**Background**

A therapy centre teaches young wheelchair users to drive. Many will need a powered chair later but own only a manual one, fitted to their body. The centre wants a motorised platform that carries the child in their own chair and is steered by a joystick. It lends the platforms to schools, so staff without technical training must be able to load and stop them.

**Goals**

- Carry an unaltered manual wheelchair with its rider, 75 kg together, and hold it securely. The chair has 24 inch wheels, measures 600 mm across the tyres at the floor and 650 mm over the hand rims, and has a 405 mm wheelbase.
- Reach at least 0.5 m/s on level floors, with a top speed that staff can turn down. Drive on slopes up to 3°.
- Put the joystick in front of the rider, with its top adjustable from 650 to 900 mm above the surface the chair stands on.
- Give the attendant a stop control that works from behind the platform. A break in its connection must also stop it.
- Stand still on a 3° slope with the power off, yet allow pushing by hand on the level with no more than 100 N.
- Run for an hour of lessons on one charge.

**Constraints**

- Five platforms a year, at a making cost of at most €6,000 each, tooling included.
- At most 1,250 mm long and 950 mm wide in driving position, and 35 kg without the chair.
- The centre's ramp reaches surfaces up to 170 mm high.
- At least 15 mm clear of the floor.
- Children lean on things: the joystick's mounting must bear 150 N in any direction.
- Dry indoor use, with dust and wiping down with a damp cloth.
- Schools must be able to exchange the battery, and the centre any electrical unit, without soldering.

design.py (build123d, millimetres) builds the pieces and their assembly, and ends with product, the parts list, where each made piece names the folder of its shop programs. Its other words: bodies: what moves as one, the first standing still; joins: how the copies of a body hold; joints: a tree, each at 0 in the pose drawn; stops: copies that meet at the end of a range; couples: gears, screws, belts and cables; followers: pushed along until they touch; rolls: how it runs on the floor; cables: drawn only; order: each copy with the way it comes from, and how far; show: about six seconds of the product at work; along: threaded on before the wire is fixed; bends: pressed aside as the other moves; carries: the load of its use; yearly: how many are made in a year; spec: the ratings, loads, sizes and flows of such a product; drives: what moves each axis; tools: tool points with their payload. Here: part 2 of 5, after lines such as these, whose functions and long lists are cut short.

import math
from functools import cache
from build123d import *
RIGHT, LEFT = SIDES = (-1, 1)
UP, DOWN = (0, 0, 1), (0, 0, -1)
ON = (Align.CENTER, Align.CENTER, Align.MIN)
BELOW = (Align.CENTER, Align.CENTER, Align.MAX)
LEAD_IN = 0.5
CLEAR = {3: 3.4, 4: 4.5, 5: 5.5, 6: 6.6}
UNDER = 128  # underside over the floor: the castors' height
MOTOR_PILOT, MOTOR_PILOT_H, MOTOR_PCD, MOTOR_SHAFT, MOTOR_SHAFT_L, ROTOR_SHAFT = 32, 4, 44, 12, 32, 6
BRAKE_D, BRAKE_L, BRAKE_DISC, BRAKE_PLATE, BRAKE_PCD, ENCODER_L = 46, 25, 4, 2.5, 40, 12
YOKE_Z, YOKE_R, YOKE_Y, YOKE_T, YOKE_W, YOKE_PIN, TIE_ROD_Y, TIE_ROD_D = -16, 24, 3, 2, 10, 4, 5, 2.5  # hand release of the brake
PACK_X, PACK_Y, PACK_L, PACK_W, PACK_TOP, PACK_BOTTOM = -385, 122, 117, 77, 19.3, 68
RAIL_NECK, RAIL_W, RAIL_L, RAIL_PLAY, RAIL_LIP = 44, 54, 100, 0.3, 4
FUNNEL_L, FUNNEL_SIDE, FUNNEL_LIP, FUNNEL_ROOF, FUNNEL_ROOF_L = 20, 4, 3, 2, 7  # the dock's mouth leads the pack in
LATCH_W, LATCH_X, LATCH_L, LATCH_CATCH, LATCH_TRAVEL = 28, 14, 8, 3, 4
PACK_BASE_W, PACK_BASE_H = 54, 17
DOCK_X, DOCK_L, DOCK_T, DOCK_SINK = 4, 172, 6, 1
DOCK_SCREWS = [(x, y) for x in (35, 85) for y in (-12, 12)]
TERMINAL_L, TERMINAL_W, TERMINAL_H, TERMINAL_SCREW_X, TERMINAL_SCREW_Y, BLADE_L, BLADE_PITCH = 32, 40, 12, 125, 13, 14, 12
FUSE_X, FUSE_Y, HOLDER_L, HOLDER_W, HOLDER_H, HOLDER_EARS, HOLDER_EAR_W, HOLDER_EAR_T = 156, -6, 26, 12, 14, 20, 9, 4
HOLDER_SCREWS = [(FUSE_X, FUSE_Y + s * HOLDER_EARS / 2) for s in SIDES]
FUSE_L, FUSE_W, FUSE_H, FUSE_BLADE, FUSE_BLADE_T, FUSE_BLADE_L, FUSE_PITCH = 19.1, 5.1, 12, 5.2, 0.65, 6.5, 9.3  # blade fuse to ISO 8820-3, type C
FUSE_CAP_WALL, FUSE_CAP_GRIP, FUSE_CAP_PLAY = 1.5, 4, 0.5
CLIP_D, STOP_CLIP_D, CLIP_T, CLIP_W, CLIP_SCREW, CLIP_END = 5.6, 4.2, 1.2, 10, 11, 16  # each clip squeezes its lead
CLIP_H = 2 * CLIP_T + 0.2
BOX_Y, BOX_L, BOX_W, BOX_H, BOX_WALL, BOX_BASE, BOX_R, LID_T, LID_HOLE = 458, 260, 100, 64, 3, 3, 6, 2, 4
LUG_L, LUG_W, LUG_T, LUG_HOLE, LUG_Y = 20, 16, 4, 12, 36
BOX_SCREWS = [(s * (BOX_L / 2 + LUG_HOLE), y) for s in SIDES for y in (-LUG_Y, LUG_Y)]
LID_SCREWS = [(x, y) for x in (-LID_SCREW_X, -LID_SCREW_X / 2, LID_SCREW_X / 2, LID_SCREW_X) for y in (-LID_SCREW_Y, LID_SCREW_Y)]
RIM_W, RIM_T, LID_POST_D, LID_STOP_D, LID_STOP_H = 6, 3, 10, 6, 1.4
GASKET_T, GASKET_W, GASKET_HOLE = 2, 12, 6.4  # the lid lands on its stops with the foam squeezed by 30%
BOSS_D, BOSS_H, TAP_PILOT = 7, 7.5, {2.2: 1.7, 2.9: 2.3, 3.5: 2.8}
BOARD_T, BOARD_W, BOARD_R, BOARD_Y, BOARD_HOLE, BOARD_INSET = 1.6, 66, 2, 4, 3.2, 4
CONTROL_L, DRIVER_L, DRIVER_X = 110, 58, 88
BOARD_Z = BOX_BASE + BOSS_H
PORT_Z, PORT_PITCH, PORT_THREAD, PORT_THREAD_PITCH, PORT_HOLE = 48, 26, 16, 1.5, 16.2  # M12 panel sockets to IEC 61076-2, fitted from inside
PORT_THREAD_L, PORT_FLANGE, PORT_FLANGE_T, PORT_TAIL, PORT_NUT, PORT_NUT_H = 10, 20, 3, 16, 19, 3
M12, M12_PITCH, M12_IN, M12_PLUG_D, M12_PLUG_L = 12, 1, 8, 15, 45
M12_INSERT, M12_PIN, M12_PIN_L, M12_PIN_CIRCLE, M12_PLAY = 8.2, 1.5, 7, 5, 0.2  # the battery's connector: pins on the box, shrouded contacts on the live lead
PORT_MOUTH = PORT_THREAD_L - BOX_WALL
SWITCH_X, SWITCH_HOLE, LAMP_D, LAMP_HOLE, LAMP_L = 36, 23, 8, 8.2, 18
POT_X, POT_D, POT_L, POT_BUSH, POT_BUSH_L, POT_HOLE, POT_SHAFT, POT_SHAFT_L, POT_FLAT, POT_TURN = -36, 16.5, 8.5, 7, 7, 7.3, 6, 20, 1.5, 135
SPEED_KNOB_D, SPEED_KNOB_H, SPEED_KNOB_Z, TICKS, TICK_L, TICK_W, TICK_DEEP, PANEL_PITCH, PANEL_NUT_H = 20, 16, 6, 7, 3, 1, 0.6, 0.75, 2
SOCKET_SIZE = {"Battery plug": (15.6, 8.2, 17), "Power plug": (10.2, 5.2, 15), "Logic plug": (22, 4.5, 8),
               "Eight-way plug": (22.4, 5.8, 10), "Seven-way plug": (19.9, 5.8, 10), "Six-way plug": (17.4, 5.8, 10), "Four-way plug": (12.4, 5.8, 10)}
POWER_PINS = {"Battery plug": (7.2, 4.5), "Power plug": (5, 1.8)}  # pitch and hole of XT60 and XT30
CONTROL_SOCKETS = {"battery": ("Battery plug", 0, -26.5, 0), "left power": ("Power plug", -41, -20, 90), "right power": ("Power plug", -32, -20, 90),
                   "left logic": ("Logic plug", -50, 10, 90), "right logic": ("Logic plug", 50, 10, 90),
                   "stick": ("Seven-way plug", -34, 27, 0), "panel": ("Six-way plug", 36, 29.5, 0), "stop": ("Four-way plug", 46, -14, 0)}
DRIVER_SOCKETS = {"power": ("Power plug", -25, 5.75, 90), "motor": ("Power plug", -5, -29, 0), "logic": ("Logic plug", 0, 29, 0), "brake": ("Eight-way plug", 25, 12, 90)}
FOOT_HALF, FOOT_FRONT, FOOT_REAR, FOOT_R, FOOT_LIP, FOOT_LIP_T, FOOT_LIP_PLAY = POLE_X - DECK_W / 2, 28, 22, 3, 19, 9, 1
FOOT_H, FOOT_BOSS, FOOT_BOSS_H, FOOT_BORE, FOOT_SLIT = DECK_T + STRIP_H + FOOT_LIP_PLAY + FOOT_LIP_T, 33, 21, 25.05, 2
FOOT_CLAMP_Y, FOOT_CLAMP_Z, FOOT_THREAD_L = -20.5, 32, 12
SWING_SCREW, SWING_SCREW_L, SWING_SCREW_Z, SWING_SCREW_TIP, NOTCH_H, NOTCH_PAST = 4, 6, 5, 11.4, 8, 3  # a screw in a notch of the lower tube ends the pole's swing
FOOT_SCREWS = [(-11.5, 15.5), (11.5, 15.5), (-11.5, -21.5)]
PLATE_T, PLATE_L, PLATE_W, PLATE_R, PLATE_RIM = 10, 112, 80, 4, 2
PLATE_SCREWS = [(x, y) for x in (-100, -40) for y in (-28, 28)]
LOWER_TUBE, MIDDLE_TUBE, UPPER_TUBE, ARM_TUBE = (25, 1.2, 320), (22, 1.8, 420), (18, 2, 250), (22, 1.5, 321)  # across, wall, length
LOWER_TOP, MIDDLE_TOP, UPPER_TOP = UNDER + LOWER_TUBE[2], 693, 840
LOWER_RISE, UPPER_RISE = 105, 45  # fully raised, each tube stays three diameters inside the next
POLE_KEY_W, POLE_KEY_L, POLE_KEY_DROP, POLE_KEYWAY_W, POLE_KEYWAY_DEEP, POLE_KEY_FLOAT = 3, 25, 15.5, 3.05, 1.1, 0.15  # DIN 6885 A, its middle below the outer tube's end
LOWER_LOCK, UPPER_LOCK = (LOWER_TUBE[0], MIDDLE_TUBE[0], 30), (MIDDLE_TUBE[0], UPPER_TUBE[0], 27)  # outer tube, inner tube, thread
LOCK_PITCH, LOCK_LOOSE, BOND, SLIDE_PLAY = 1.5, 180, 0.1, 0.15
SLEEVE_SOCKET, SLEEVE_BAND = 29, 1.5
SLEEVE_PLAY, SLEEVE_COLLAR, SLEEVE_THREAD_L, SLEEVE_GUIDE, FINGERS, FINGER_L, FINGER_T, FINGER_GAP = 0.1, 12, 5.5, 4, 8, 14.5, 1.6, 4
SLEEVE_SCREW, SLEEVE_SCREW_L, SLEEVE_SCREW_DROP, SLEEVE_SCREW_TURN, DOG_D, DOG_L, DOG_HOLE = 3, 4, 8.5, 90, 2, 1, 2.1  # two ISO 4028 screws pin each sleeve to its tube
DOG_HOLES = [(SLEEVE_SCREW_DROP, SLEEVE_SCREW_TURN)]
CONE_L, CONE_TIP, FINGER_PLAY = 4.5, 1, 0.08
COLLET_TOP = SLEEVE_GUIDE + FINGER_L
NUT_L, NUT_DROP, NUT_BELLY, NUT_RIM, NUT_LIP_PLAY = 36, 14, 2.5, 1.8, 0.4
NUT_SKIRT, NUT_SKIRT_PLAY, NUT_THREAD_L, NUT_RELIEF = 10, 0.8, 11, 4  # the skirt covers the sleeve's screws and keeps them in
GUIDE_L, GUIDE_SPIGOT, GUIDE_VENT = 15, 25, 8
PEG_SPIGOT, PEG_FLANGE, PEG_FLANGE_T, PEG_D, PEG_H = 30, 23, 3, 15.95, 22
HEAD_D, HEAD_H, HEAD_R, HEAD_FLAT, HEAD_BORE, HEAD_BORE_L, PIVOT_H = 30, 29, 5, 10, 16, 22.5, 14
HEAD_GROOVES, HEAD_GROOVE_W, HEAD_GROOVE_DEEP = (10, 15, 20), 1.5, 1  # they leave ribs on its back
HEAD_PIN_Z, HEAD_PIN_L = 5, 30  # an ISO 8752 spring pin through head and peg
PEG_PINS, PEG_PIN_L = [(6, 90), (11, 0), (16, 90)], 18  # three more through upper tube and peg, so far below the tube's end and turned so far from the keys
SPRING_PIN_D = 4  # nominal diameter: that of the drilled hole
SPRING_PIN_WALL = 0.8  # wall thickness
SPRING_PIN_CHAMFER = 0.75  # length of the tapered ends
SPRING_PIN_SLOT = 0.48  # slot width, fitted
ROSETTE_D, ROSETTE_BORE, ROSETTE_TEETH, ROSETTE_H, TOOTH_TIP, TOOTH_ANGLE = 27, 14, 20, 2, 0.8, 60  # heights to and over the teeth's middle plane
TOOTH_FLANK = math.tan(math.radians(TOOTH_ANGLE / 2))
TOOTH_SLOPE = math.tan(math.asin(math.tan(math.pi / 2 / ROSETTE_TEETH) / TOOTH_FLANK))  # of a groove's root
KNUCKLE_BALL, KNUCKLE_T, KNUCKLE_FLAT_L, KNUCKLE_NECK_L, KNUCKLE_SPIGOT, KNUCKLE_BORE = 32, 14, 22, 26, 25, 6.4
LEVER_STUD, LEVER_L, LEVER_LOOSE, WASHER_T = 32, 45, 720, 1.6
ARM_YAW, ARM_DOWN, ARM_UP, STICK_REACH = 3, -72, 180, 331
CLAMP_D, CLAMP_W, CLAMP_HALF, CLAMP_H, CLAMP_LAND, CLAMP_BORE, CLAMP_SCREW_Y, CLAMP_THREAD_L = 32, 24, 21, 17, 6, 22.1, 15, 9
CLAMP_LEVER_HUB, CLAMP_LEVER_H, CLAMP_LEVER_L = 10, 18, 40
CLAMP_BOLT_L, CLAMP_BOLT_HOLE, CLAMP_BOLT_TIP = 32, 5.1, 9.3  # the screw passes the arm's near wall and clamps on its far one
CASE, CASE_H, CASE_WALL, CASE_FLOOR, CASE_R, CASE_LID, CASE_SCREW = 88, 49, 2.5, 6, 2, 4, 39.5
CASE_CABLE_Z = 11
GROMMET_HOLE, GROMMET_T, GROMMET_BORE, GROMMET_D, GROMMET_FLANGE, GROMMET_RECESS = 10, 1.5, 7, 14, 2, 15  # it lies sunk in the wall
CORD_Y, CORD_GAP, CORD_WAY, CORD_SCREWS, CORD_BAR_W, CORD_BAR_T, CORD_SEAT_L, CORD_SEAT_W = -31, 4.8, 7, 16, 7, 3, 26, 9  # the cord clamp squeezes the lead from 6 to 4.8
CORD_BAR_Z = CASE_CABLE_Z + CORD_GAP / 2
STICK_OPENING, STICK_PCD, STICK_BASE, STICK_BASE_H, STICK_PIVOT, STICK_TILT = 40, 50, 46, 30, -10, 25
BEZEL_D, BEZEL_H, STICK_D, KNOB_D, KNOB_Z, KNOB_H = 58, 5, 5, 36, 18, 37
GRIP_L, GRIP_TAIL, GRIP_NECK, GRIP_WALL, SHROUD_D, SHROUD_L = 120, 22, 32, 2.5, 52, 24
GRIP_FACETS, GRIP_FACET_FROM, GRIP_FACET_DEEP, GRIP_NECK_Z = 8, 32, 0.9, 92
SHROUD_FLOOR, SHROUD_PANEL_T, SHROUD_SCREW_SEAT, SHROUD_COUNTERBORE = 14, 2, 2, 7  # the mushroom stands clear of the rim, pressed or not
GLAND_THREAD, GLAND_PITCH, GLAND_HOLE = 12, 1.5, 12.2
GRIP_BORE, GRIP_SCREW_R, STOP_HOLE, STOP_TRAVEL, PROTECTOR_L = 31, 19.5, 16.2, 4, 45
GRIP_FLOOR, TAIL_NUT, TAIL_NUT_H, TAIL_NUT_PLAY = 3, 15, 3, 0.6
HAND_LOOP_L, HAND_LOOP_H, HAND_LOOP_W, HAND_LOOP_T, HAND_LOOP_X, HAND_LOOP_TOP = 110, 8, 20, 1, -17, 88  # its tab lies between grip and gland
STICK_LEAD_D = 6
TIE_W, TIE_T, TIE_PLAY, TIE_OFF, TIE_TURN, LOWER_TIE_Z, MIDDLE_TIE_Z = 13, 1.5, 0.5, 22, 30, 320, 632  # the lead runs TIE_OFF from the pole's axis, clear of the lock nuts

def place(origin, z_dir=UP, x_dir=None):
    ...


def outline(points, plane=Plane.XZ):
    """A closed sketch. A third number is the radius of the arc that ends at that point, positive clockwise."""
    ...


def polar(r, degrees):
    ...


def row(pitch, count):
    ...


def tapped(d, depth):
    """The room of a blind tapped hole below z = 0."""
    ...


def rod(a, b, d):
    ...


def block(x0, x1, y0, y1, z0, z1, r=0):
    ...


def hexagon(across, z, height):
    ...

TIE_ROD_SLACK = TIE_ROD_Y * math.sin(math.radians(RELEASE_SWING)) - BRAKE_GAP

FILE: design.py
def make_brake_plate():
    x, y, head = YOKE_R + YOKE_T / 2, -TIE_ROD_Y - TIE_ROD_D, YOKE_Z - TIE_ROD_SLACK
    with BuildPart() as plate:
        with BuildSketch(Plane.XY.offset(-BRAKE_DISC)):
            Circle(BRAKE_D / 2 + 0.5)
            with Locations((0, y)):
                SlotOverall(2 * x + TIE_ROD_D + 1, 2 * TIE_ROD_D)
        extrude(amount=-BRAKE_PLATE)
        for s in SIDES:
            add(rod((s * x, y, -BRAKE_DISC), (s * x, y, head), TIE_ROD_D))
            with Locations((s * x, y, head)):
                Box(TIE_ROD_D + 0.2, 3 * TIE_ROD_D, 2, align=BELOW)
        Hole(5.5)
        with PolarLocations(BRAKE_PCD / 2, 3, 30):
            Hole(2.55)
    return plate.part


def make_brake_disc():
    with BuildPart() as disc:
        Cylinder(16.5, BRAKE_DISC, align=BELOW)
        Cylinder(5, 8, align=BELOW)
        Hole(ROTOR_SHAFT / 2)
    return disc.part


def make_encoder_magnet():
    with BuildPart() as magnet:
        with Locations((0, 0, -3)):
            Cylinder(8, 4, align=BELOW)
        Hole(ROTOR_SHAFT / 2)
    return magnet.part


def make_encoder():
    with BuildPart() as cap:
        Cylinder(BRAKE_D / 2, ENCODER_L, align=BELOW)
        fillet(cap.edges().group_by(Axis.Z)[0], 2)
        Cylinder(BRAKE_D / 2 - 2, ENCODER_L - 3, align=BELOW, mode=Mode.SUBTRACT)
        with Locations((0, 0, 3 - ENCODER_L)), PolarLocations(10, 2, angular_range=180):
            Box(2, 4, 6, align=ON)  # Hall switches
    return cap.part


# ---------------------------------------------------------------- battery: x from its outer face, z from the deck's underside

def make_dock():
    deep = PACK_TOP - RAIL_PLAY
    with BuildPart() as dock:
        with BuildSketch():
            with Locations((DOCK_X + DOCK_L / 2, 0)):
                RectangleRounded(DOCK_L, PACK_W, 3)
        extrude(amount=-deep)
        add(block(0, 2 * DOCK_L, -RAIL_W / 2, RAIL_W / 2, -DOCK_T, RAIL_LIP - deep), mode=Mode.SUBTRACT)
        add(block(0, 2 * DOCK_L, -RAIL_NECK / 2, RAIL_NECK / 2, -DOCK_T, -deep), mode=Mode.SUBTRACT)
        for half, low, drop in ((RAIL_W / 2, RAIL_LIP - deep, FUNNEL_LIP), (RAIL_NECK / 2, -deep, 0)):
            for x, flare, sink in ((DOCK_X, FUNNEL_SIDE, drop), (DOCK_X + FUNNEL_L, 0, 0)):
                with BuildSketch(Plane.YZ.offset(x)):
                    with Locations((0, -DOCK_T)):
                        Rectangle(2 * (half + flare), sink - low - DOCK_T, align=(Align.CENTER, Align.MAX))
            loft(mode=Mode.SUBTRACT)
        extrude(outline([(DOCK_X, -DOCK_T), (DOCK_X + FUNNEL_ROOF_L, -DOCK_T), (DOCK_X, FUNNEL_ROOF - DOCK_T)]), RAIL_W / 2 + FUNNEL_SIDE / 2, both=True, mode=Mode.SUBTRACT)
        add(block(LATCH_X - RAIL_PLAY, LATCH_X + LATCH_L + 1, -LATCH_W / 2 - 1, LATCH_W / 2 + 1, -DOCK_T, LATCH_CATCH + 0.5 - DOCK_T), mode=Mode.SUBTRACT)
        with Locations([place((x, y, DOCK_SINK - DOCK_T), DOWN) for x, y in DOCK_SCREWS]):  # the heads lie well clear of the pack
            CounterSinkHole(CLEAR[4] / 2, 4, depth=DOCK_T, counter_sink_angle=90)
        with Locations([(TERMINAL_SCREW_X, s * TERMINAL_SCREW_Y) for s in SIDES] + HOLDER_SCREWS):
            Hole(TAP_PILOT[2.9] / 2)
    return dock.part


def blades(play):
    return [block(RAIL_L - BLADE_L - play, RAIL_L, y - 0.5, y + 0.5, -DOCK_T - 3 + play, -DOCK_T - 10 - play) for y in row(BLADE_PITCH, 3)]


def make_terminal_block():
    with BuildPart() as terminal:
        add(block(RAIL_L, RAIL_L + TERMINAL_L, -TERMINAL_W / 2, TERMINAL_W / 2, -DOCK_T, -DOCK_T - TERMINAL_H))
        add(blades(0))  # plus, thermistor, minus
        with Locations([place((TERMINAL_SCREW_X, s * TERMINAL_SCREW_Y, -DOCK_T - TERMINAL_H), DOWN) for s in SIDES]):
            CounterBoreHole(1.6, 3.5, TERMINAL_H - 3.5)
    return terminal.part


def make_fuse():
    with BuildPart() as fuse:
        Box(FUSE_L, FUSE_W, FUSE_H, align=ON)
        fillet(fuse.edges().filter_by(Axis.Z), 1)
        with GridLocations(FUSE_PITCH, 0, 2, 1):
            Box(FUSE_BLADE, FUSE_BLADE_T, FUSE_BLADE_L, align=BELOW)
    return fuse.part


def make_fuse_holder():
    with BuildPart() as holder:
        with BuildSketch():
            RectangleRounded(HOLDER_L, HOLDER_W, 2)
        extrude(amount=HOLDER_H)
        with BuildSketch():
            SlotCenterToCenter(HOLDER_EARS, HOLDER_EAR_W, rotation=90)
            with GridLocations(0, HOLDER_EARS, 1, 2):
                Circle(1.6, mode=Mode.SUBTRACT)
        extrude(amount=HOLDER_EAR_T)
        with Locations((0, 0, HOLDER_H)), GridLocations(FUSE_PITCH, 0, 2, 1):
            Box(FUSE_BLADE + 0.4, FUSE_BLADE_T, FUSE_BLADE_L + 1, align=BELOW, mode=Mode.SUBTRACT)  # sprung contacts
    return holder.part


def make_fuse_cap():
    """z = 0 is the holder's top."""
    wall, inside = FUSE_CAP_WALL, FUSE_H + FUSE_CAP_PLAY
    with BuildPart() as cap:
        with BuildSketch(Plane.XY.offset(-FUSE_CAP_GRIP)):
            RectangleRounded(HOLDER_L + 2 * wall, HOLDER_W + 2 * wall, 2 + wall)
        extrude(amount=FUSE_CAP_GRIP + inside + wall)
        fillet(cap.edges().group_by(Axis.Z)[-1], wall)
        with BuildSketch(Plane.XY.offset(-FUSE_CAP_GRIP)):
            RectangleRounded(HOLDER_L, HOLDER_W, 2)
        extrude(amount=FUSE_CAP_GRIP, mode=Mode.SUBTRACT)
        Box(HOLDER_L - 2 * wall, HOLDER_W - 2 * wall, inside, align=ON, mode=Mode.SUBTRACT)
    return cap.part


def make_pack():
    neck, rail, top = RAIL_NECK / 2 - RAIL_PLAY, RAIL_W / 2 - RAIL_PLAY, -DOCK_T - RAIL_PLAY
    with BuildPart() as pack:
        add(block(0, PACK_L, -PACK_W / 2, PACK_W / 2, -PACK_TOP, -PACK_BOTTOM, 6))
        add(block(8, RAIL_L, -neck, neck, top, -PACK_TOP))
        add(block(26, RAIL_L, -rail, rail, top, RAIL_LIP + RAIL_PLAY + 0.1 - PACK_TOP))
        add(blades(0.3), mode=Mode.SUBTRACT)
        add(block(0, LATCH_X + LATCH_L + 0.1, -LATCH_W / 2 - 0.1, LATCH_W / 2 + 0.1, -PACK_TOP - 2, -45 - LATCH_TRAVEL), mode=Mode.SUBTRACT)
        add(block(LATCH_X - 0.1, LATCH_X + LATCH_L + 0.1, -LATCH_W / 2 - 0.1, LATCH_W / 2 + 0.1, 0, -30), mode=Mode.SUBTRACT)
        add(block(0, PACK_L - 10, -PACK_BASE_W / 2, PACK_BASE_W / 2, -PACK_BOTTOM, PACK_BASE_H - PACK_BOTTOM), mode=Mode.SUBTRACT)
    return pack.part


def make_pack_latch():
    hook, back = LATCH_CATCH - DOCK_T, LATCH_X + LATCH_L
    with BuildPart() as latch:
        extrude(outline([(-2, -45), (back, -45), (back, hook - 4), (LATCH_X + 1.5, hook), (LATCH_X, hook), (LATCH_X, -PACK_TOP - 2), (0, -PACK_TOP - 2)]), LATCH_W / 2, both=True)
    return latch.part


def make_pack_base():
    with BuildPart() as base:
        add(block(-4, PACK_L - 10, -PACK_BASE_W / 2, PACK_BASE_W / 2, -PACK_BOTTOM, PACK_BASE_H - PACK_BOTTOM))
        for y in row(8.5, 6):  # cooling ribs
            add(block(-4, 0, y - 3, y + 3, -PACK_BOTTOM, PACK_BASE_H - PACK_BOTTOM - 4), mode=Mode.SUBTRACT)
            add(block(0, PACK_L - 14, y - 3, y + 3, -PACK_BOTTOM, 2 - PACK_BOTTOM), mode=Mode.SUBTRACT)
    return base.part


def make_clip(bore):
    r = bore / 2 + CLIP_T
    with BuildPart() as clip:
        with BuildSketch(Plane.XZ):
            with Locations((0, r)):
                Circle(r)
            Rectangle(CLIP_END, CLIP_H, align=Align.MIN)
            with Locations((0, r)):
                Circle(bore / 2, mode=Mode.SUBTRACT)
        extrude(amount=CLIP_W / 2, both=True)
        with Locations((CLIP_SCREW, 0)):
            Hole(2.2)
    return clip.part


# ---------------------------------------------------------------- control box

BOARDS = [(0, CONTROL_L), (-DRIVER_X, DRIVER_L), (DRIVER_X, DRIVER_L)]


def board_holes(length):
    return [(x, y) for x in row(length - 2 * BOARD_INSET, 2) for y in row(BOARD_W - 2 * BOARD_INSET, 2)]


BOARD_SCREWS = [(middle + x, BOARD_Y + y) for middle, length in BOARDS for x, y in board_holes(length)]
PORTS = {"battery": place((0, -BOX_W / 2, PORT_Z), (0, -1, 0), UP)} | {
    name: place((-s * BOX_L / 2, y, PORT_Z), (-s, 0, 0), UP) for s, names in ((RIGHT, ("right motor", "right brake", "stop")), (LEFT, ("left motor", "left brake", "stick")))
    for name, y in zip(names, row(PORT_PITCH, 3))}
SWITCH_SEAT, LAMP_SEAT, POT_SEAT = (place((x, BOX_W / 2, PORT_Z), (0, 1, 0), (1, 0, 0)) for x in (SWITCH_X, 0, POT_X))


def make_control_box():
    """Closed toward the deck and all round: its screws stand in lugs outside, and every hole is filled by a sealed part."""
    with BuildPart() as box:
        with BuildSketch():
            RectangleRounded(BOX_L, BOX_W, BOX_R)
        extrude(amount=BOX_H)
        for wall, height in ((BOX_WALL, BOX_H - RIM_T - BOX_BASE), (RIM_W, BOX_H)):
            with BuildSketch(Plane.XY.offset(BOX_BASE)):
                RectangleRounded(BOX_L - 2 * wall, BOX_W - 2 * wall, BOX_R - BOX_WALL)
            extrude(amount=height, mode=Mode.SUBTRACT)
        with BuildSketch():
            with GridLocations(0, 2 * LUG_Y, 1, 2):
                RectangleRounded(BOX_L + 2 * LUG_L, LUG_W, BOX_R)
            Rectangle(BOX_L - BOX_WALL, BOX_W, mode=Mode.SUBTRACT)
            with Locations(BOX_SCREWS):
                Circle(CLEAR[4] / 2, mode=Mode.SUBTRACT)
        extrude(amount=LUG_T)
        with Locations(LID_SCREWS):
            Cylinder(LID_POST_D / 2, BOX_H, align=ON)
            Cylinder(LID_STOP_D / 2, BOX_H + LID_STOP_H, align=ON)
        with Locations(BOARD_SCREWS):
            Cylinder(BOSS_D / 2, BOARD_Z, align=ON)
        with Locations([(x, y, BOX_H + LID_STOP_H) for x, y in LID_SCREWS]):
            Hole(TAP_PILOT[3.5] / 2, 12)
        with Locations([(x, y, BOARD_Z) for x, y in BOARD_SCREWS]):
            Hole(TAP_PILOT[2.9] / 2, BOSS_H + 1)
        for places, d in ((PORTS.values(), PORT_HOLE), ([SWITCH_SEAT], SWITCH_HOLE), ([LAMP_SEAT], LAMP_HOLE), ([POT_SEAT], POT_HOLE)):
            with Locations(*places):
                Hole(d / 2, BOX_WALL)
        with BuildSketch(Plane(POT_SEAT)):  # the speed knob's ticks
            with PolarLocations(SPEED_KNOB_D / 2 + TICK_L, TICKS, 90 - POT_TURN, 2 * POT_TURN, endpoint=True):
                Rectangle(TICK_L, TICK_W)
        extrude(amount=-TICK_DEEP, mode=Mode.SUBTRACT)
    return box.part


def make_gasket():
    with BuildPart() as gasket:
        with BuildSketch():
            RectangleRounded(BOX_L, BOX_W, BOX_R)
            RectangleRounded(BOX_L - 2 * GASKET_W, BOX_W - 2 * GASKET_W, BOX_R, mode=Mode.SUBTRACT)
            with Locations(LID_SCREWS):
                Circle(GASKET_HOLE / 2, mode=Mode.SUBTRACT)
        extrude(amount=GASKET_T)
    return gasket.part


def make_box_lid():
    with BuildPart() as lid:
        with BuildSketch():
            RectangleRounded(BOX_L, BOX_W, BOX_R)
            with Locations(LID_SCREWS):
                Circle(LID_HOLE / 2, mode=Mode.SUBTRACT)
        extrude(amount=LID_T)
    return lid.part


def make_board(length, sockets):
    with BuildPart() as board:
        with BuildSketch():
            RectangleRounded(length, BOARD_W, BOARD_R)
            with Locations(board_holes(length)):
                Circle(BOARD_HOLE / 2, mode=Mode.SUBTRACT)
            for kind, x, y, turn in sockets.values():
                if kind in POWER_PINS:
                    with Locations(Location((x, y), turn)), GridLocations(POWER_PINS[kind][0], 0, 2, 1):
                        Circle(POWER_PINS[kind][1] / 2, mode=Mode.SUBTRACT)
        extrude(amount=BOARD_T)
    return board.part


def make_control_board():
    return make_board(CONTROL_L, CONTROL_SOCKETS)


def make_driver_board():
    return make_board(DRIVER_L, DRIVER_SOCKETS)


def make_plug(kind):
    """A board socket with its keyed plug in it."""
    length, width, height = SOCKET_SIZE[kind]
    with BuildPart() as plug:
        Box(length, width, height, align=ON)
        chamfer(plug.edges().filter_by(Axis.Z).group_by(Axis.X)[0], width / 4)
        with Locations((0, 0, 0.7 * height)):
            Box(length, width, 0.4, mode=Mode.SUBTRACT)
            Box(length - 2, width - 2, 0.4)
    return plug.part


def make_port(pins=False):
    """z = 0 is the outside of the wall; the flange and its seal lie on the inside."""
    seal, back = -BOX_WALL, -BOX_WALL - PORT_FLANGE_T
    with BuildPart() as port:
        revolve(outline([(0, seal - PORT_TAIL), (4, seal - PORT_TAIL), (4, back - 9), (6.5, back - 9), (6.5, back), (PORT_FLANGE / 2, back), (PORT_FLANGE / 2, seal),
                         (PORT_THREAD / 2, seal), (PORT_THREAD / 2, PORT_MOUTH), (0, PORT_MOUTH)]), Axis.Z)
        with Locations((0, 0, PORT_MOUTH)):
            if pins:
                Cylinder(M12 / 2, M12_IN, align=ON)
                chamfer(port.edges().group_by(Axis.Z)[-1], LEAD_IN)
                Cylinder((M12_INSERT + M12_PLAY) / 2, M12_IN, align=ON, mode=Mode.SUBTRACT)
                with PolarLocations(M12_PIN_CIRCLE / 2, 4):
                    Cylinder(M12_PIN / 2, M12_PIN_L, align=ON)
            else:
                Hole(M12 / 2, M12_IN + 1)
    return port.part


def make_lead_plug():
    """Moulded onto its lead; z = 0 is the socket's mouth."""
    r, end = M12_PLUG_D / 2, M12_PLUG_L - M12_IN
    with BuildPart() as plug:
        revolve(outline([(0, -M12_IN), (M12 / 2 - LEAD_IN, -M12_IN), (M12 / 2, LEAD_IN - M12_IN), (M12 / 2, 0), (r, 0), (r, 9), (r - 2, 9), (r - 2, 10), (r - 0.5, 10), (r - 1, end - 12), (4.5, end), (0, end)]), Axis.Z)
    return plug.part


def make_feed_plug():
    """The live end of the battery's lead, with its contacts sunk in the insert; z = 0 is the rim of its coupling ring. All one piece"""
    r, insert, ring, end = M12_PLUG_D / 2, M12_INSERT / 2, M12_IN + 1, M12_PLUG_L
    with BuildPart() as plug:
        revolve(outline([(0, M12_PLAY), (insert, M12_PLAY), (insert, ring), (M12 / 2, ring), (M12 / 2, 0), (r, 0), (r, 13), (r - 2, 13), (r - 2, 14), (r - 0.5, 14), (r - 1, end - 12), (4.5, end), (0, end)]), Axis.Z)
        with PolarLocations(M12_PIN_CIRCLE / 2, 4):
            Cylinder((M12_PIN + M12_PLAY) / 2, M12_IN, align=ON, mode=Mode.SUBTRACT)
    return plug.part


def make_lamp():
    with BuildPart() as lamp:
        Cylinder(LAMP_D / 2, LAMP_L, align=BELOW)
        revolve(outline([(0, 0), (5, 0), (5, 1), (4, 2), (2.5, 2), (0, 4, -3)]), Axis.Z)
    return lamp.part


def make_pot():
    """z = 0 is the inside of the wall."""
    with BuildPart() as pot:
        Cylinder(POT_D / 2, POT_L, align=BELOW)
        Cylinder(POT_BUSH / 2, POT_BUSH_L, align=ON)
        with Locations((0, 0, POT_BUSH_L)):
            Hole(POT_SHAFT / 2 + 0.05, POT_BUSH_L)
        with Locations([(x, 0, -POT_L) for x in row(5, 3)]):
            Box(1.5, 0.5, 5, align=BELOW)
    return pot.part


def make_pot_shaft():
    with BuildPart() as shaft:
        Cylinder(POT_SHAFT / 2, POT_SHAFT_L, align=ON)
        add(block(-POT_SHAFT, POT_SHAFT, POT_FLAT - POT_SHAFT / 2, -POT_SHAFT, POT_SHAFT_L / 2, POT_SHAFT_L), mode=Mode.SUBTRACT)
    return shaft.part


def make_speed_knob():
    with BuildPart() as knob:
        with Locations((0, 0, SPEED_KNOB_Z)):
            Cone(SPEED_KNOB_D / 2, SPEED_KNOB_D / 2 - 2, SPEED_KNOB_H, align=ON)
            Cylinder(6.5, 4, align=ON, mode=Mode.SUBTRACT)
        add(block(-TICK_W / 2, TICK_W / 2, 0, SPEED_KNOB_D / 2, SPEED_KNOB_Z + 4, SPEED_KNOB_Z + SPEED_KNOB_H + 1))  # pointer
        add(make_pot_shaft(), mode=Mode.SUBTRACT)
    return knob.part


def make_ring_nut(across, d, height):
    with BuildPart() as nut:
        add(hexagon(across, 0, height))
        Hole(d / 2)
    return nut.part


def make_switch_body():
    r = SWITCH_HOLE / 2 - 0.1
    with BuildPart() as body:
        Cylinder(13, 2.2, align=ON)
        fillet(body.edges().group_by(Axis.Z)[-1], 1)
        Cylinder(r, 17, align=BELOW)
        for s in SIDES:  # sprung wings
            extrude(outline([(s * (r - 1), -BOX_WALL), (s * (r + 0.6), -BOX_WALL), (s * (r - 0.3), -16), (s * (r - 1), -16)]), 2.5, both=True)
        Sphere(9.8, mode=Mode.SUBTRACT)
        with Locations((0, -3.5, -16), (0, 3.5, -16)):
            Box(6.3, 0.8, 9, align=BELOW)
    return body.part


def make_switch_rocker():
    with BuildPart() as rocker:
        Sphere(9.7)
        extrude(outline([(-12, 2), (0, 2), (12, 6.4), (12, 12), (-12, 12)], Plane.YZ), 12, both=True, mode=Mode.SUBTRACT)
    return rocker.part


# ---------------------------------------------------------------- pole: z along it

def make_pole_foot():
    lip = FOOT_H - FOOT_LIP_T
    with BuildPart() as foot:
        with BuildSketch():
            with Locations((-FOOT_LIP / 2, (FOOT_REAR - FOOT_FRONT) / 2)):
                RectangleRounded(2 * FOOT_HALF + FOOT_LIP, FOOT_FRONT + FOOT_REAR, FOOT_R)
        extrude(amount=FOOT_H)
        add(block(-FOOT_HALF - FOOT_LIP, -FOOT_HALF, -FOOT_FRONT, FOOT_REAR, 0, lip), mode=Mode.SUBTRACT)  # takes deck and strip
        with Locations((0, 0, FOOT_H)):
            Cylinder(FOOT_BOSS / 2, FOOT_BOSS_H, align=ON)
        Hole(FOOT_BORE / 2)
        chamfer(foot.edges().group_by(Axis.Z)[-1], LEAD_IN)
        add(block(-FOOT_SLIT / 2, FOOT_SLIT / 2, -FOOT_FRONT, 0, 0, FOOT_H + FOOT_BOSS_H), mode=Mode.SUBTRACT)
        with Locations(place((FOOT_HALF, FOOT_CLAMP_Y, FOOT_CLAMP_Z), (1, 0, 0))):
            Hole(6 / 2, 2 * FOOT_HALF)  # M6
            Hole(CLEAR[6] / 2, FOOT_HALF)
        with Locations([place((x, y, 0), DOWN) for x, y in FOOT_SCREWS]):
            add(tapped(6, FOOT_THREAD_L), mode=Mode.SUBTRACT)
        with Locations(place((FOOT_HALF, 0, SWING_SCREW_Z), (1, 0, 0))):
            Hole(SWING_SCREW / 2, FOOT_HALF)  # M4
    return foot.part


PLATE_CORNERS = [(-PLATE_L, -PLATE_W / 2), (-FOOT_HALF - PLATE_RIM, -PLATE_W / 2), (-FOOT_HALF - PLATE_RIM, -FOOT_FRONT - PLATE_RIM), (FOOT_HALF + PLATE_RIM, -FOOT_FRONT - PLATE_RIM),
                 (FOOT_HALF + PLATE_RIM, FOOT_REAR + PLATE_RIM), (-FOOT_HALF - PLATE_RIM, FOOT_REAR + PLATE_RIM), (-FOOT_HALF - PLATE_RIM, PLATE_W / 2), (-PLATE_L, PLATE_W / 2)]


def make_foot_plate():
    with BuildPart() as plate:
        with BuildSketch() as shape:
            Polygon(*PLATE_CORNERS, align=None)
            fillet(shape.vertices(), PLATE_R)
            with Locations(PLATE_SCREWS + FOOT_SCREWS):
                Circle(CLEAR[6] / 2, mode=Mode.SUBTRACT)
        extrude(amount=PLATE_T)
    return plate.part


def make_tube(d, wall, length):
    with BuildPart() as tube:
        Cylinder(d / 2, length, align=ON)
        Hole(d / 2 - wall)
    return tube.part


# Each stage is keyed on its outer side: a key in a window of the outer tube, under the sleeve, runs in a closed keyway of the inner one, whose lower end is the top stop.
MIDDLE_FOOT, UPPER_FOOT = MIDDLE_TOP - MIDDLE_TUBE[2], UPPER_TOP - UPPER_TUBE[2]
LOWER_TRAVEL = [UNDER + GUIDE_L - MIDDLE_FOOT, LOWER_RISE]
UPPER_TRAVEL = [MIDDLE_TOP - NUT_DROP + NUT_L + LOCK_PITCH * LOCK_LOOSE / 360 - UPPER_TOP, UPPER_RISE]


def window(tube):
    """Lower end, upper end, width and floor of a slot along a tube."""
    d, wall, length = tube
    return length - POLE_KEY_DROP - POLE_KEY_L / 2, length - POLE_KEY_DROP + POLE_KEY_L / 2, POLE_KEY_W, d / 2 - wall - 0.5


def slideway(tube, outer_end, travel):
    key = outer_end - POLE_KEY_DROP
    return key - POLE_KEY_L / 2 - travel[1], key + POLE_KEY_L / 2 - travel[0] + 1, POLE_KEYWAY_W, tube[0] / 2 - POLE_KEYWAY_DEEP


LOWER_SLOTS = [window(LOWER_TUBE)]
MIDDLE_SLOTS = [slideway(MIDDLE_TUBE, LOWER_TOP - MIDDLE_FOOT, LOWER_TRAVEL), window(MIDDLE_TUBE)]
UPPER_SLOTS = [slideway(UPPER_TUBE, MIDDLE_TOP - UPPER_FOOT, UPPER_TRAVEL)]


def across_pole(end, holes):
    """Places on the pole's axis whose z points outward, each so far below that end and turned so far from the keys."""
    return [Location((0, 0, end - drop), (0, 0, turn)) * Rotation(0, 90, 0) for drop, turn in holes]


def make_slotted_tube(tube, slots, hole, holes):
    with BuildPart() as slotted:
        add(make_tube(*tube))
        with Locations(across_pole(tube[2], holes)):
            Hole(hole / 2)
        for low, high, width, floor in slots:
            with BuildSketch(Plane.YZ.offset(floor)):
                with Locations((0, (low + high) / 2)):
                    SlotOverall(high - low, width, rotation=90)
            extrude(amount=tube[0], mode=Mode.SUBTRACT)
    return slotted.part


def make_lower_tube():
    d = LOWER_TUBE[0]
    with BuildPart() as tube:
        add(make_slotted_tube(LOWER_TUBE, LOWER_SLOTS, DOG_HOLE, DOG_HOLES))
        add(block(-NOTCH_PAST, d, -d, d, 0, NOTCH_H), mode=Mode.SUBTRACT)
    return tube.part


def make_middle_tube():
    return make_slotted_tube(MIDDLE_TUBE, MIDDLE_SLOTS, DOG_HOLE, DOG_HOLES)

def make_upper_tube():
    return make_slotted_tube(UPPER_TUBE, UPPER_SLOTS, SPRING_PIN_D, PEG_PINS)


def make_arm_tube():
    with BuildPart() as tube:
        add(make_tube(*ARM_TUBE))
        with Locations(place((0, ARM_TUBE[0] / 2, STICK_REACH - KNUCKLE_NECK_L), (0, 1, 0))):
            Hole(CLAMP_BOLT_HOLE / 2, ARM_TUBE[0] / 2)
    return tube.part


def key_room(inner):
    """From the axis to the back of the key that runs in a tube so wide, with its float."""
    return inner / 2 - POLE_KEYWAY_DEEP + POLE_KEY_W + POLE_KEY_FLOAT


def sleeve_profiles(outer, inner, thread):
    """Outside and bore, from the top down; z = 0 is the end of the outer tube."""
    r, socket, guide, grip = thread / 2, (outer + SLEEVE_PLAY) / 2, (inner + SLIDE_PLAY) / 2, (inner + FINGER_PLAY) / 2
    finger, cone, band = inner / 2 + FINGER_T, COLLET_TOP - CONE_L, outer / 2 + SLEEVE_BAND
    return ([(inner / 2 + CONE_TIP, COLLET_TOP), (finger, cone), (finger, SLEEVE_GUIDE), (r - 1, SLEEVE_GUIDE), (r, SLEEVE_GUIDE - 1), (r, r - band - SLEEVE_COLLAR), (band, -SLEEVE_COLLAR), (band, -SLEEVE_SOCKET)],
            [(grip, COLLET_TOP), (grip, cone), (guide, cone - 1), (guide, 0), (socket, 0), (socket, LEAD_IN - SLEEVE_SOCKET), (socket + LEAD_IN, -SLEEVE_SOCKET)])


def nut_profiles(outer, inner, thread):
    """Outside and bore, from the top down; z = 0 is the nut's lower rim."""
    r, top = thread / 2, NUT_DROP + COLLET_TOP
    cone = lambda z: inner / 2 + CONE_TIP + (top - z) * (FINGER_T - CONE_TIP) / CONE_L
    relief, tip, lip, skirt = NUT_SKIRT + NUT_THREAD_L, top + 2, inner / 2 + NUT_LIP_PLAY, r + NUT_SKIRT_PLAY
    shoulder = relief + NUT_RELIEF
    return ([(inner / 2 + 2.5, NUT_L), (r + NUT_BELLY, shoulder - 2, 24), (r + NUT_BELLY, NUT_SKIRT), (r + NUT_RIM, 0, 75)],
            [(lip, NUT_L), (lip, tip), (cone(tip), tip), (cone(shoulder), shoulder), (r + 0.2, shoulder), (r + 0.2, relief), (r, relief), (r, NUT_SKIRT), (skirt, NUT_SKIRT - NUT_SKIRT_PLAY), (skirt, 0)])


def guide_profiles(outer, inner):
    """It runs in the outer tube and is bonded into the inner one, whose end is z = 0."""
    flange, spigot = outer[0] / 2 - outer[1] - SLIDE_PLAY, inner[0] / 2 - inner[1] - BOND
    return ([(spigot - LEAD_IN, GUIDE_SPIGOT), (spigot, GUIDE_SPIGOT - LEAD_IN), (spigot, 0), (flange, 0), (flange, LEAD_IN - GUIDE_L), (flange - LEAD_IN, -GUIDE_L)],
            [(GUIDE_VENT / 2, GUIDE_SPIGOT), (GUIDE_VENT / 2, -GUIDE_L)])


def make_turned(outside, bore):
    with BuildPart() as ring:
        revolve(outline(outside + bore[::-1]), Axis.Z)
    return ring.part


def make_lock_sleeve(lock):
    """A collet whose free bore is wider than the inner tube. A quarter turn of the nut's greased cone closes its fingers, and 3 N m then hold the height against 400 N.
    The socket goes dry over the outer tube and holds the key in its window."""
    with BuildPart() as sleeve:
        add(make_turned(*sleeve_profiles(*lock)))
        with BuildSketch(Plane.XY.offset(SLEEVE_GUIDE)):
            with PolarLocations(lock[1] / 2, FINGERS):
                Rectangle(4 * FINGER_T, FINGER_GAP)
        extrude(amount=FINGER_L, mode=Mode.SUBTRACT)
        with Locations(across_pole(0, DOG_HOLES)):
            Hole(SLEEVE_SCREW / 2)  # M3
        if lock == LOWER_LOCK:  # its key stands proud of the thin tube
            add(block(0, key_room(lock[1]), -POLE_KEYWAY_W / 2, POLE_KEYWAY_W / 2, -SLEEVE_SOCKET, COLLET_TOP), mode=Mode.SUBTRACT)
    return sleeve.part


def make_lock_nut(lock):
    return make_turned(*nut_profiles(*lock))


def make_guide(outer, inner):
    return make_turned(*guide_profiles(outer, inner))


PEG_SPIGOT_D = UPPER_TUBE[0] - 2 * UPPER_TUBE[1] - 2 * BOND


def make_peg():
    """Three pins take the arm's twist: 50 N m shear each with 2.4 kN, under a quarter of what it bears. Epoxy only fills the fit."""
    with BuildPart() as peg:
        Cylinder(PEG_D / 2, PEG_H, align=ON)
        Cylinder(PEG_FLANGE / 2, PEG_FLANGE_T, align=BELOW)
        Cylinder(PEG_SPIGOT_D / 2, PEG_FLANGE_T + PEG_SPIGOT, align=BELOW)
        chamfer(peg.edges().group_by(Axis.Z)[0] + peg.edges().group_by(Axis.Z)[-1], LEAD_IN)
        with Locations(place((0, 0, PIVOT_H), (0, -1, 0))):
            Hole(6 / 2)  # M6
        with Locations(place((0, 0, HEAD_PIN_Z), (1, 0, 0)), *across_pole(-PEG_FLANGE_T, PEG_PINS)):
            Hole(SPRING_PIN_D / 2)
    return peg.part


def make_rosette(turn):
    """Radial teeth on a boss that stands on z = 0. They hold the arm by their form, every 18 degrees: 50 N m part them with 1.9 kN, and the lever presses with 2.7 kN."""
    start, top, deep = ROSETTE_BORE / 2 - 2, ROSETTE_H + TOOTH_TIP, 2 * ROSETTE_H
    with BuildPart() as groove:
        with BuildSketch(Plane((0, 0, ROSETTE_H), x_dir=(0, 1, 0), z_dir=(1, 0, -TOOTH_SLOPE)).offset(start)):
            Polygon((0, 0), (deep * TOOTH_FLANK, deep), (-deep * TOOTH_FLANK, deep), align=None)
        extrude(amount=ROSETTE_D / 2 + 1 - start)
    with BuildPart() as rosette:
        Cylinder(ROSETTE_D / 2, top, align=ON)
        with PolarLocations(0, ROSETTE_TEETH, turn):
            add(groove.part, mode=Mode.SUBTRACT)
    return rosette.part


HEAD_ROSETTE = place((0, -HEAD_FLAT, PIVOT_H), (0, -1, 0), UP)
KNUCKLE_ROSETTE = place((0, KNUCKLE_T / 2, 0), (0, 1, 0), (1, 0, 0))
ON_TEETH = Location((0, 0, ROSETTE_H + TOOTH_TIP))
HALF_TOOTH = 180 / ROSETTE_TEETH


def make_pole_head():
    r = HEAD_D / 2
    with BuildPart() as head:
        with BuildSketch():
            Circle(r)
            Rectangle(HEAD_D, HEAD_D, align=(Align.CENTER, Align.MAX), mode=Mode.SUBTRACT)
            Rectangle(HEAD_D, HEAD_FLAT, align=(Align.CENTER, Align.MAX))
        extrude(amount=HEAD_H)
        fillet(head.edges().group_by(Axis.Z)[-1].sort_by(Axis.Y)[1:], HEAD_R)
        with BuildSketch(*[Plane.XY.offset(z) for z in HEAD_GROOVES]):
            Rectangle(HEAD_D, 2 * HEAD_D)
            Circle(r - HEAD_GROOVE_DEEP, mode=Mode.SUBTRACT)
            Rectangle(HEAD_D - 2 * HEAD_GROOVE_DEEP, HEAD_D, align=(Align.CENTER, Align.MAX), mode=Mode.SUBTRACT)
        extrude(amount=HEAD_GROOVE_W / 2, both=True, mode=Mode.SUBTRACT)
        Cylinder(HEAD_BORE / 2, HEAD_BORE_L, align=ON, mode=Mode.SUBTRACT)
        Cone(HEAD_BORE / 2 + LEAD_IN, HEAD_BORE / 2, LEAD_IN, align=ON, mode=Mode.SUBTRACT)
        add(HEAD_ROSETTE * make_rosette(0))
        with Locations(HEAD_ROSETTE * ON_TEETH):
            CounterSinkHole(CLEAR[6] / 2, ROSETTE_BORE / 2, depth=HEAD_FLAT, counter_sink_angle=90)
        with Locations(place((0, 0, HEAD_PIN_Z), (1, 0, 0))):
            Hole(SPRING_PIN_D / 2)
    return head.part


def make_spring_pin(length):
    with BuildPart() as pin:
        with Locations((0, 0, -length / 2)):
            Cylinder(SPRING_PIN_D / 2, length)
            chamfer(pin.edges().filter_by(GeomType.CIRCLE), SPRING_PIN_CHAMFER, 0.5 * SPRING_PIN_WALL)
            Cylinder(SPRING_PIN_D / 2 - SPRING_PIN_WALL, length, mode=Mode.SUBTRACT)
        with Locations((0, -SPRING_PIN_D / 2, -length / 2)):
            Box(SPRING_PIN_SLOT, SPRING_PIN_D, length, mode=Mode.SUBTRACT)
    return pin.part


KNUCKLE_SPIGOT_D = ARM_TUBE[0] - 2 * ARM_TUBE[1] - 2 * BOND


def make_knuckle():
    """z runs out along the arm, x is up, and the side at +y lies on the pole head."""
    with BuildPart() as knuckle:
        Sphere(KNUCKLE_BALL / 2)
        Cylinder(ARM_TUBE[0] / 2, KNUCKLE_NECK_L, align=ON)
        Cylinder(KNUCKLE_SPIGOT_D / 2, KNUCKLE_NECK_L + KNUCKLE_SPIGOT, align=ON)
        chamfer(knuckle.edges().group_by(Axis.Z)[-1], LEAD_IN)
        turned = knuckle.part
        for s in SIDES:
            add(block(-KNUCKLE_BALL, KNUCKLE_BALL, s * KNUCKLE_T / 2, s * KNUCKLE_BALL, -KNUCKLE_BALL, KNUCKLE_FLAT_L), mode=Mode.SUBTRACT)
        add((KNUCKLE_ROSETTE * make_rosette(HALF_TOOTH)) & turned)
        with Locations(KNUCKLE_ROSETTE * ON_TEETH):
            CounterSinkHole(KNUCKLE_BORE / 2, ROSETTE_BORE / 2, depth=KNUCKLE_BALL, counter_sink_angle=90)
    return knuckle.part


def make_lever():
    with BuildPart() as lever:
        Cylinder(3, LEVER_STUD, align=BELOW)
        revolve(outline([(0, 0), (5, 0), (5, 3), (7, 3), (6.5, 13), (5, 14.5, -1.5), (0, 14.5)]), Axis.Z)
        for x, z, w, h in ((2, 9.5, 9, 7), (LEVER_L / 2, 11, 10, 5), (LEVER_L, 14, 13, 4)):
            with BuildSketch(Plane((x, 0, z), x_dir=(0, 1, 0), z_dir=(1, 0, 0))):
                RectangleRounded(w, h, 1.8)
        loft()
    return lever.part


def make_clamp_lever():
    r, top = CLAMP_LEVER_HUB / 2, CLAMP_LEVER_H
    with BuildPart() as lever:
        Cylinder(5 / 2, CLAMP_BOLT_L, align=BELOW)  # M5
        revolve(outline([(0, 0), (r - 1, 0), (r - 1, 3), (r, 3), (r, top - 1), (r - 1, top, -1), (2.5, top), (2.5, top + 0.8), (0, top + 0.8)]), Axis.Z)
        for x, z, w, h in ((1, top - 5, 7, 7), (CLAMP_LEVER_L / 2, top - 2, 8, 5), (CLAMP_LEVER_L, top + 2, 10, 4)):
            with BuildSketch(Plane((x, 0, z), x_dir=(0, 1, 0), z_dir=(1, 0, 0))):
                RectangleRounded(w, h, 1.8)
        loft()
    return lever.part


def make_lead_tie(tube):
    """Round the tube, whose axis is z, and the joystick's lead beside it at +x."""
    reach = TIE_OFF + STICK_LEAD_D / 2 + TIE_PLAY - tube[0] / 2
    with BuildPart() as tie:
        with BuildSketch():
            with Locations((reach / 2, 0)):
                SlotCenterToCenter(reach, tube[0] + 2 * TIE_T)
                SlotCenterToCenter(reach, tube[0], mode=Mode.SUBTRACT)
        extrude(amount=TIE_W / 2, both=True)
    return tie.part


def make_arm_plug():
    bore = ARM_TUBE[0] / 2 - ARM_TUBE[1]
    stem, tip = bore - 2, bore + 0.02  # the ribs as the tube holds them; free, they are 20 across
    ribs = [(r, z + dz) for z in (-3, -6.5, -10) for r, dz in ((stem, 0), (tip, 0), (tip, -0.4), (stem, -1))]
    with BuildPart() as plug:
        revolve(outline([(0, 2.2), (stem - 1, 2.2), (stem - 0.5, 3), (ARM_TUBE[0] / 2 - 2, 3), (ARM_TUBE[0] / 2, 1, 2), (ARM_TUBE[0] / 2, 0), (stem, 0), *ribs, (stem, -12), (stem - 1.5, -12), (stem - 1.5, 0), (0, 0)]), Axis.Z)
    return plug.part


def touching(x, y, turn):
    """Where a line from that point touches the clamp's round."""
    return polar(CLAMP_D / 2, math.degrees(math.atan2(y, x) + turn * math.acos(CLAMP_D / 2 / math.hypot(x, y))))


CLAMP_OUTLINE = [(CLAMP_H, -CLAMP_HALF), (CLAMP_LAND, -CLAMP_HALF), touching(CLAMP_LAND, -CLAMP_HALF, -1), (*touching(-CLAMP_LAND, CLAMP_HALF, 1), CLAMP_D / 2), (-CLAMP_LAND, CLAMP_HALF), (CLAMP_H, CLAMP_HALF)]


def make_case_clamp():
    """z runs along the arm, x is up."""
    r = CLAMP_D / 2
    with BuildPart() as clamp:
        extrude(outline(CLAMP_OUTLINE, Plane.XY), CLAMP_W / 2, both=True)
        Hole(CLAMP_BORE / 2)
        chamfer([e for e in clamp.edges().filter_by(GeomType.CIRCLE) if e.radius < r - 1], LEAD_IN)
        with Locations([place((CLAMP_H, s * CLAMP_SCREW_Y, 0), (1, 0, 0)) for s in SIDES]):
            add(tapped(4, CLAMP_THREAD_L), mode=Mode.SUBTRACT)
        with Locations(place((0, CLAMP_HALF, 0), (0, 1, 0))):
            Hole(5 / 2, CLAMP_HALF)  # M5
    return clamp.part


# ---------------------------------------------------------------- joystick

CASE_SCREWS = [(x, y) for x in (-CASE_SCREW, CASE_SCREW) for y in (-CASE_SCREW, CASE_SCREW)]
STICK_SCREWS = [polar(STICK_PCD / 2, a) for a in range(45, 360, 90)]
GROMMET_SEAT = place((0, GROMMET_FLANGE - CASE / 2, CASE_CABLE_Z), (0, -1, 0))


def make_stick_case():
    with BuildPart() as case:
        with BuildSketch():
            RectangleRounded(CASE, CASE, CASE_R)
        extrude(amount=CASE_H)
        with Locations((0, 0, CASE_FLOOR)):
            Box(CASE - 2 * CASE_WALL, CASE - 2 * CASE_WALL, CASE_H, align=ON, mode=Mode.SUBTRACT)
        with Locations(CASE_SCREWS):
            Box(7, 7, CASE_H, align=ON)
        with Locations([(x, y, CASE_H) for x, y in CASE_SCREWS]):
            Hole(TAP_PILOT[2.2] / 2, 9)
        with Locations((0, CORD_Y)):
            Box(CORD_SEAT_L, CORD_SEAT_W, CORD_BAR_Z, align=ON)  # the cord clamp's bar lands on this seat
        with BuildSketch(Plane.XZ.offset(-CORD_Y)):
            with Locations((0, CORD_BAR_Z)):
                RectangleRounded(CORD_WAY, 2 * CORD_GAP, 2)
        extrude(amount=CORD_SEAT_W / 2, both=True, mode=Mode.SUBTRACT)
        with Locations((0, CORD_Y, CORD_BAR_Z)), GridLocations(CORD_SCREWS, 0, 2, 1):
            Hole(TAP_PILOT[2.9] / 2, CORD_BAR_Z - 2)
        with GridLocations(0, 2 * CLAMP_SCREW_Y, 1, 2):
            Hole(CLEAR[4] / 2)
        with Locations(GROMMET_SEAT):
            Cylinder(GROMMET_RECESS / 2 + 1.5, GROMMET_T, align=BELOW)
            Cylinder(GROMMET_RECESS / 2, GROMMET_FLANGE, align=ON, mode=Mode.SUBTRACT)
            Hole(GROMMET_HOLE / 2, GROMMET_T)
        with Locations(GROMMET_SEAT * Location((0, 0, -GROMMET_T))):
            Cylinder(GROMMET_RECESS / 2, GROMMET_FLANGE + 0.5, align=BELOW, mode=Mode.SUBTRACT)
    return case.part


def make_grommet():
    """z = 0 is the outer face of the wall that it sits in."""
    with BuildPart() as grommet:
        with Locations((0, 0, GROMMET_FLANGE / 2), (0, 0, -GROMMET_T - GROMMET_FLANGE / 2)):
            Cylinder(GROMMET_D / 2, GROMMET_FLANGE)
        fillet(grommet.edges().filter_by(GeomType.CIRCLE), 0.4 * GROMMET_FLANGE)
        Cylinder(GROMMET_HOLE / 2, GROMMET_T, align=BELOW)
        Hole(GROMMET_BORE / 2)
        fillet([e for e in grommet.edges().filter_by(GeomType.CIRCLE) if e.radius < GROMMET_BORE / 2 + 0.1], 0.2 * GROMMET_FLANGE)
    return grommet.part


def make_cord_bar():
    with BuildPart() as bar:
        with BuildSketch():
            SlotCenterToCenter(CORD_SCREWS, CORD_BAR_W)
            with GridLocations(CORD_SCREWS, 0, 2, 1):
                Circle(1.6, mode=Mode.SUBTRACT)
        extrude(amount=CORD_BAR_T)
    return bar.part


def make_stick_lid():
    with BuildPart() as lid:
        with BuildSketch():
            RectangleRounded(CASE, CASE, CASE_R)
        extrude(amount=-CASE_LID)
        chamfer(lid.edges().group_by(Axis.Z)[-1], LEAD_IN)
        Hole(STICK_OPENING / 2)
        with Locations(STICK_SCREWS):
            Hole(CLEAR[3] / 2)
        with Locations(CASE_SCREWS):
            Hole(1.3)
    return lid.part


def make_stick_base():
    with BuildPart() as base:
        with BuildSketch(Plane.XY.offset(-CASE_LID)):
            RectangleRounded(STICK_BASE, STICK_BASE, 4)
        extrude(amount=-STICK_BASE_H)
        Cylinder(STICK_OPENING / 2 - 1, STICK_BASE_H, align=BELOW, mode=Mode.SUBTRACT)
        for x, y in ((1, 0), (0, 1)):  # potentiometers
            add(rod((x * 22, y * 22, STICK_PIVOT - 2), (x * 32, y * 32, STICK_PIVOT - 2), 16))
        add(rod((-21, 0, STICK_PIVOT), (21, 0, STICK_PIVOT), 4.1), mode=Mode.SUBTRACT)
        with Locations([(x, y, -CASE_LID) for x, y in STICK_SCREWS]):
            Hole(3 / 2, 8)
    return base.part


def make_stick_yoke():
    with BuildPart() as yoke:
        add(rod((-20.9, 0, STICK_PIVOT), (20.9, 0, STICK_PIVOT), 4))
        with Locations((0, 0, STICK_PIVOT)):
            Box(24, 12, 6)
            Box(18, 6.2, 6, mode=Mode.SUBTRACT)
        add(rod((0, -6, STICK_PIVOT), (0, 6, STICK_PIVOT), 3.1), mode=Mode.SUBTRACT)
    return yoke.part


def make_stick():
    with BuildPart() as stick:
        add(rod((0, 0, STICK_PIVOT - 10), (0, 0, KNOB_Z), STICK_D))
        add(rod((0, -5.8, STICK_PIVOT), (0, 5.8, STICK_PIVOT), 3))
    return stick.part


def make_stick_knob():
    r, z, top = KNOB_D / 2, KNOB_Z, KNOB_Z + KNOB_H
    side = [(STICK_D / 2, z), (STICK_D / 2, z - 7), (6, z - 7), (7.5, z), (r - 4, z), (r - 0.3, z + 15, -45), (r - 1, z + 15.5), (r, z + 16), (r, z + 21), (r - 1, z + 21.5), (r, z + 22),
            (r - 2, top - 2, -50), (r - 4, top, -2), (11, top), (11, top + 6), (8, top + 9, -3), (4, top + 9), (4, top + 11), (0, top + 11), (0, z)]
    with BuildPart() as knob:
        revolve(outline(side), Axis.Z)
    return knob.part


def make_stick_bezel():
    with BuildPart() as bezel:
        Cylinder(BEZEL_D / 2, BEZEL_H, align=ON)
        fillet(bezel.edges().group_by(Axis.Z)[-1], 1.5)
        Hole(STICK_OPENING / 2)
        with Locations([(x, y, BEZEL_H) for x, y in STICK_SCREWS]):
            CounterBoreHole(CLEAR[3] / 2, 3, 2)
    return bezel.part


def make_stick_boot():
    r = STICK_OPENING / 2 - 0.2
    folds = [(r - 1, 3), (16, 4.5), (14, 1), (11.5, 4.5), (9, 1), (6.5, 4.5), (STICK_D / 2, 3.5)]
    with BuildPart() as boot:
        revolve(outline([(r - 1, -CASE_LID), (r, -CASE_LID), (r, 3.8)] + [(a, b + 1) for a, b in folds[1:]] + folds[::-1]), Axis.Z)
    return boot.part


# ---------------------------------------------------------------- hand piece: z from its tail

def make_hand_grip():
    tail, neck, head, bore = GRIP_TAIL / 2, GRIP_NECK / 2, SHROUD_D / 2, GRIP_BORE / 2
    facet = tail + (neck - tail) * GRIP_FACET_FROM / GRIP_NECK_Z
    with BuildPart() as cut:
        extrude(outline([(facet + 1, GRIP_FACET_FROM - 2), (facet - GRIP_FACET_DEEP, GRIP_FACET_FROM), (neck - GRIP_FACET_DEEP, GRIP_NECK_Z - 2), (neck + 1, GRIP_NECK_Z)]), neck / 2, both=True)
    with BuildPart() as grip:
        revolve(outline([(GLAND_HOLE / 2, 0), (tail - 1, 0), (tail, 1), (neck, GRIP_NECK_Z), (head - 6, 100, 12), (head - 4, 106, -6), (head - 4, 108), (head - 1, 113, -8), (head, GRIP_L),
                         (bore, GRIP_L), (bore, 100), (neck - GRIP_WALL - GRIP_FACET_DEEP, 90), (tail - 1.5, 4 * GRIP_FLOOR), (GLAND_HOLE / 2, GRIP_FLOOR + TAIL_NUT_H)]), Axis.Z)
        with PolarLocations(0, GRIP_FACETS):
            add(cut.part, mode=Mode.SUBTRACT)
        add(hexagon(TAIL_NUT + TAIL_NUT_PLAY, GRIP_FLOOR, 4 * GRIP_FLOOR), mode=Mode.SUBTRACT)
        with Locations([(s * GRIP_SCREW_R, 0, GRIP_L) for s in SIDES]):
            Hole(TAP_PILOT[2.9] / 2, 9)
    return grip.part


def make_hand_loop():
    """The gland clamps its tab to the grip's tail, and the loop slips over the chair's push handle."""
    t, half = HAND_LOOP_T, HAND_LOOP_W / 2
    with BuildPart() as loop:
        with BuildSketch(Plane.XZ):
            with Locations((HAND_LOOP_X - HAND_LOOP_H / 2, HAND_LOOP_TOP - HAND_LOOP_L / 2)):
                SlotOverall(HAND_LOOP_L, HAND_LOOP_H, rotation=90)
                SlotOverall(HAND_LOOP_L - 2 * t, HAND_LOOP_H - 2 * t, rotation=90, mode=Mode.SUBTRACT)
        extrude(amount=half, both=True)
        add(block(HAND_LOOP_X - t / 2, half, -half, half, -t, 0))
        Hole(GLAND_HOLE / 2)
    return loop.part


def make_hand_shroud():
    r, spigot, panel = SHROUD_D / 2, GRIP_BORE / 2 - 0.3, SHROUD_FLOOR - SHROUD_PANEL_T
    with BuildPart() as shroud:
        revolve(outline([(STOP_HOLE / 2, panel), (spigot - 1.2, panel), (spigot - 1.2, -3), (spigot - 0.3, -3), (spigot, -2.7), (spigot, 0), (r, 0), (r - 1, SHROUD_L - 1, -150),
                         (r - 3, SHROUD_L - 1, -1.1), (r - 2.5, SHROUD_FLOOR), (STOP_HOLE / 2, SHROUD_FLOOR)]), Axis.Z)
        with Locations([(s * GRIP_SCREW_R, 0, SHROUD_FLOOR) for s in SIDES]):
            CounterBoreHole(1.6, SHROUD_COUNTERBORE / 2, SHROUD_FLOOR - SHROUD_SCREW_SEAT, SHROUD_FLOOR)
    return shroud.part


def make_stop_body():
    with BuildPart() as body:
        Cylinder(10, 5, align=ON)
        fillet(body.edges().group_by(Axis.Z)[-1], 1.2)
        Cylinder(8, 9.5, align=BELOW)
        Cylinder(6.7, 5, align=ON, mode=Mode.SUBTRACT)
    return body.part


def make_stop_head():
    with BuildPart() as head:
        revolve(outline([(0, STOP_TRAVEL), (6.6, STOP_TRAVEL), (6.6, 13), (15, 13), (15, 20), (8, 27, -7), (0, 27)]), Axis.Z)
    return head.part


def make_stop_contacts():
    with BuildPart() as contacts:
        add(block(-10, 10, -10, 10, -9.5, -15.5))
        fillet(contacts.edges().filter_by(Axis.Z), 2)
        add(block(-8.6, 8.6, -8.9, 8.9, -15.5, -28))
        with Locations((0, 0, -28)), GridLocations(8, 6, 2, 2):  # two tabs for each contact
            Box(2.8, 0.5, 6, align=BELOW)
    return contacts.part


def make_bend_protector():
    ribs = [(8 - k * 0.5 - dip, 12 + k * 4 + dz) for k in range(8) for dip, dz in ((0, 0), (0, 2.5), (1.2, 2.5), (1.2, 4))]
    with BuildPart() as gland:
        revolve(outline([(2.4, -7), (6, -7), (6, 0), (7, 0), (7, 12)] + ribs + [(3.3, PROTECTOR_L), (2.4, PROTECTOR_L)]), Axis.Z)
        add(make_ring_nut(15, 6, 10))
    return gland.part
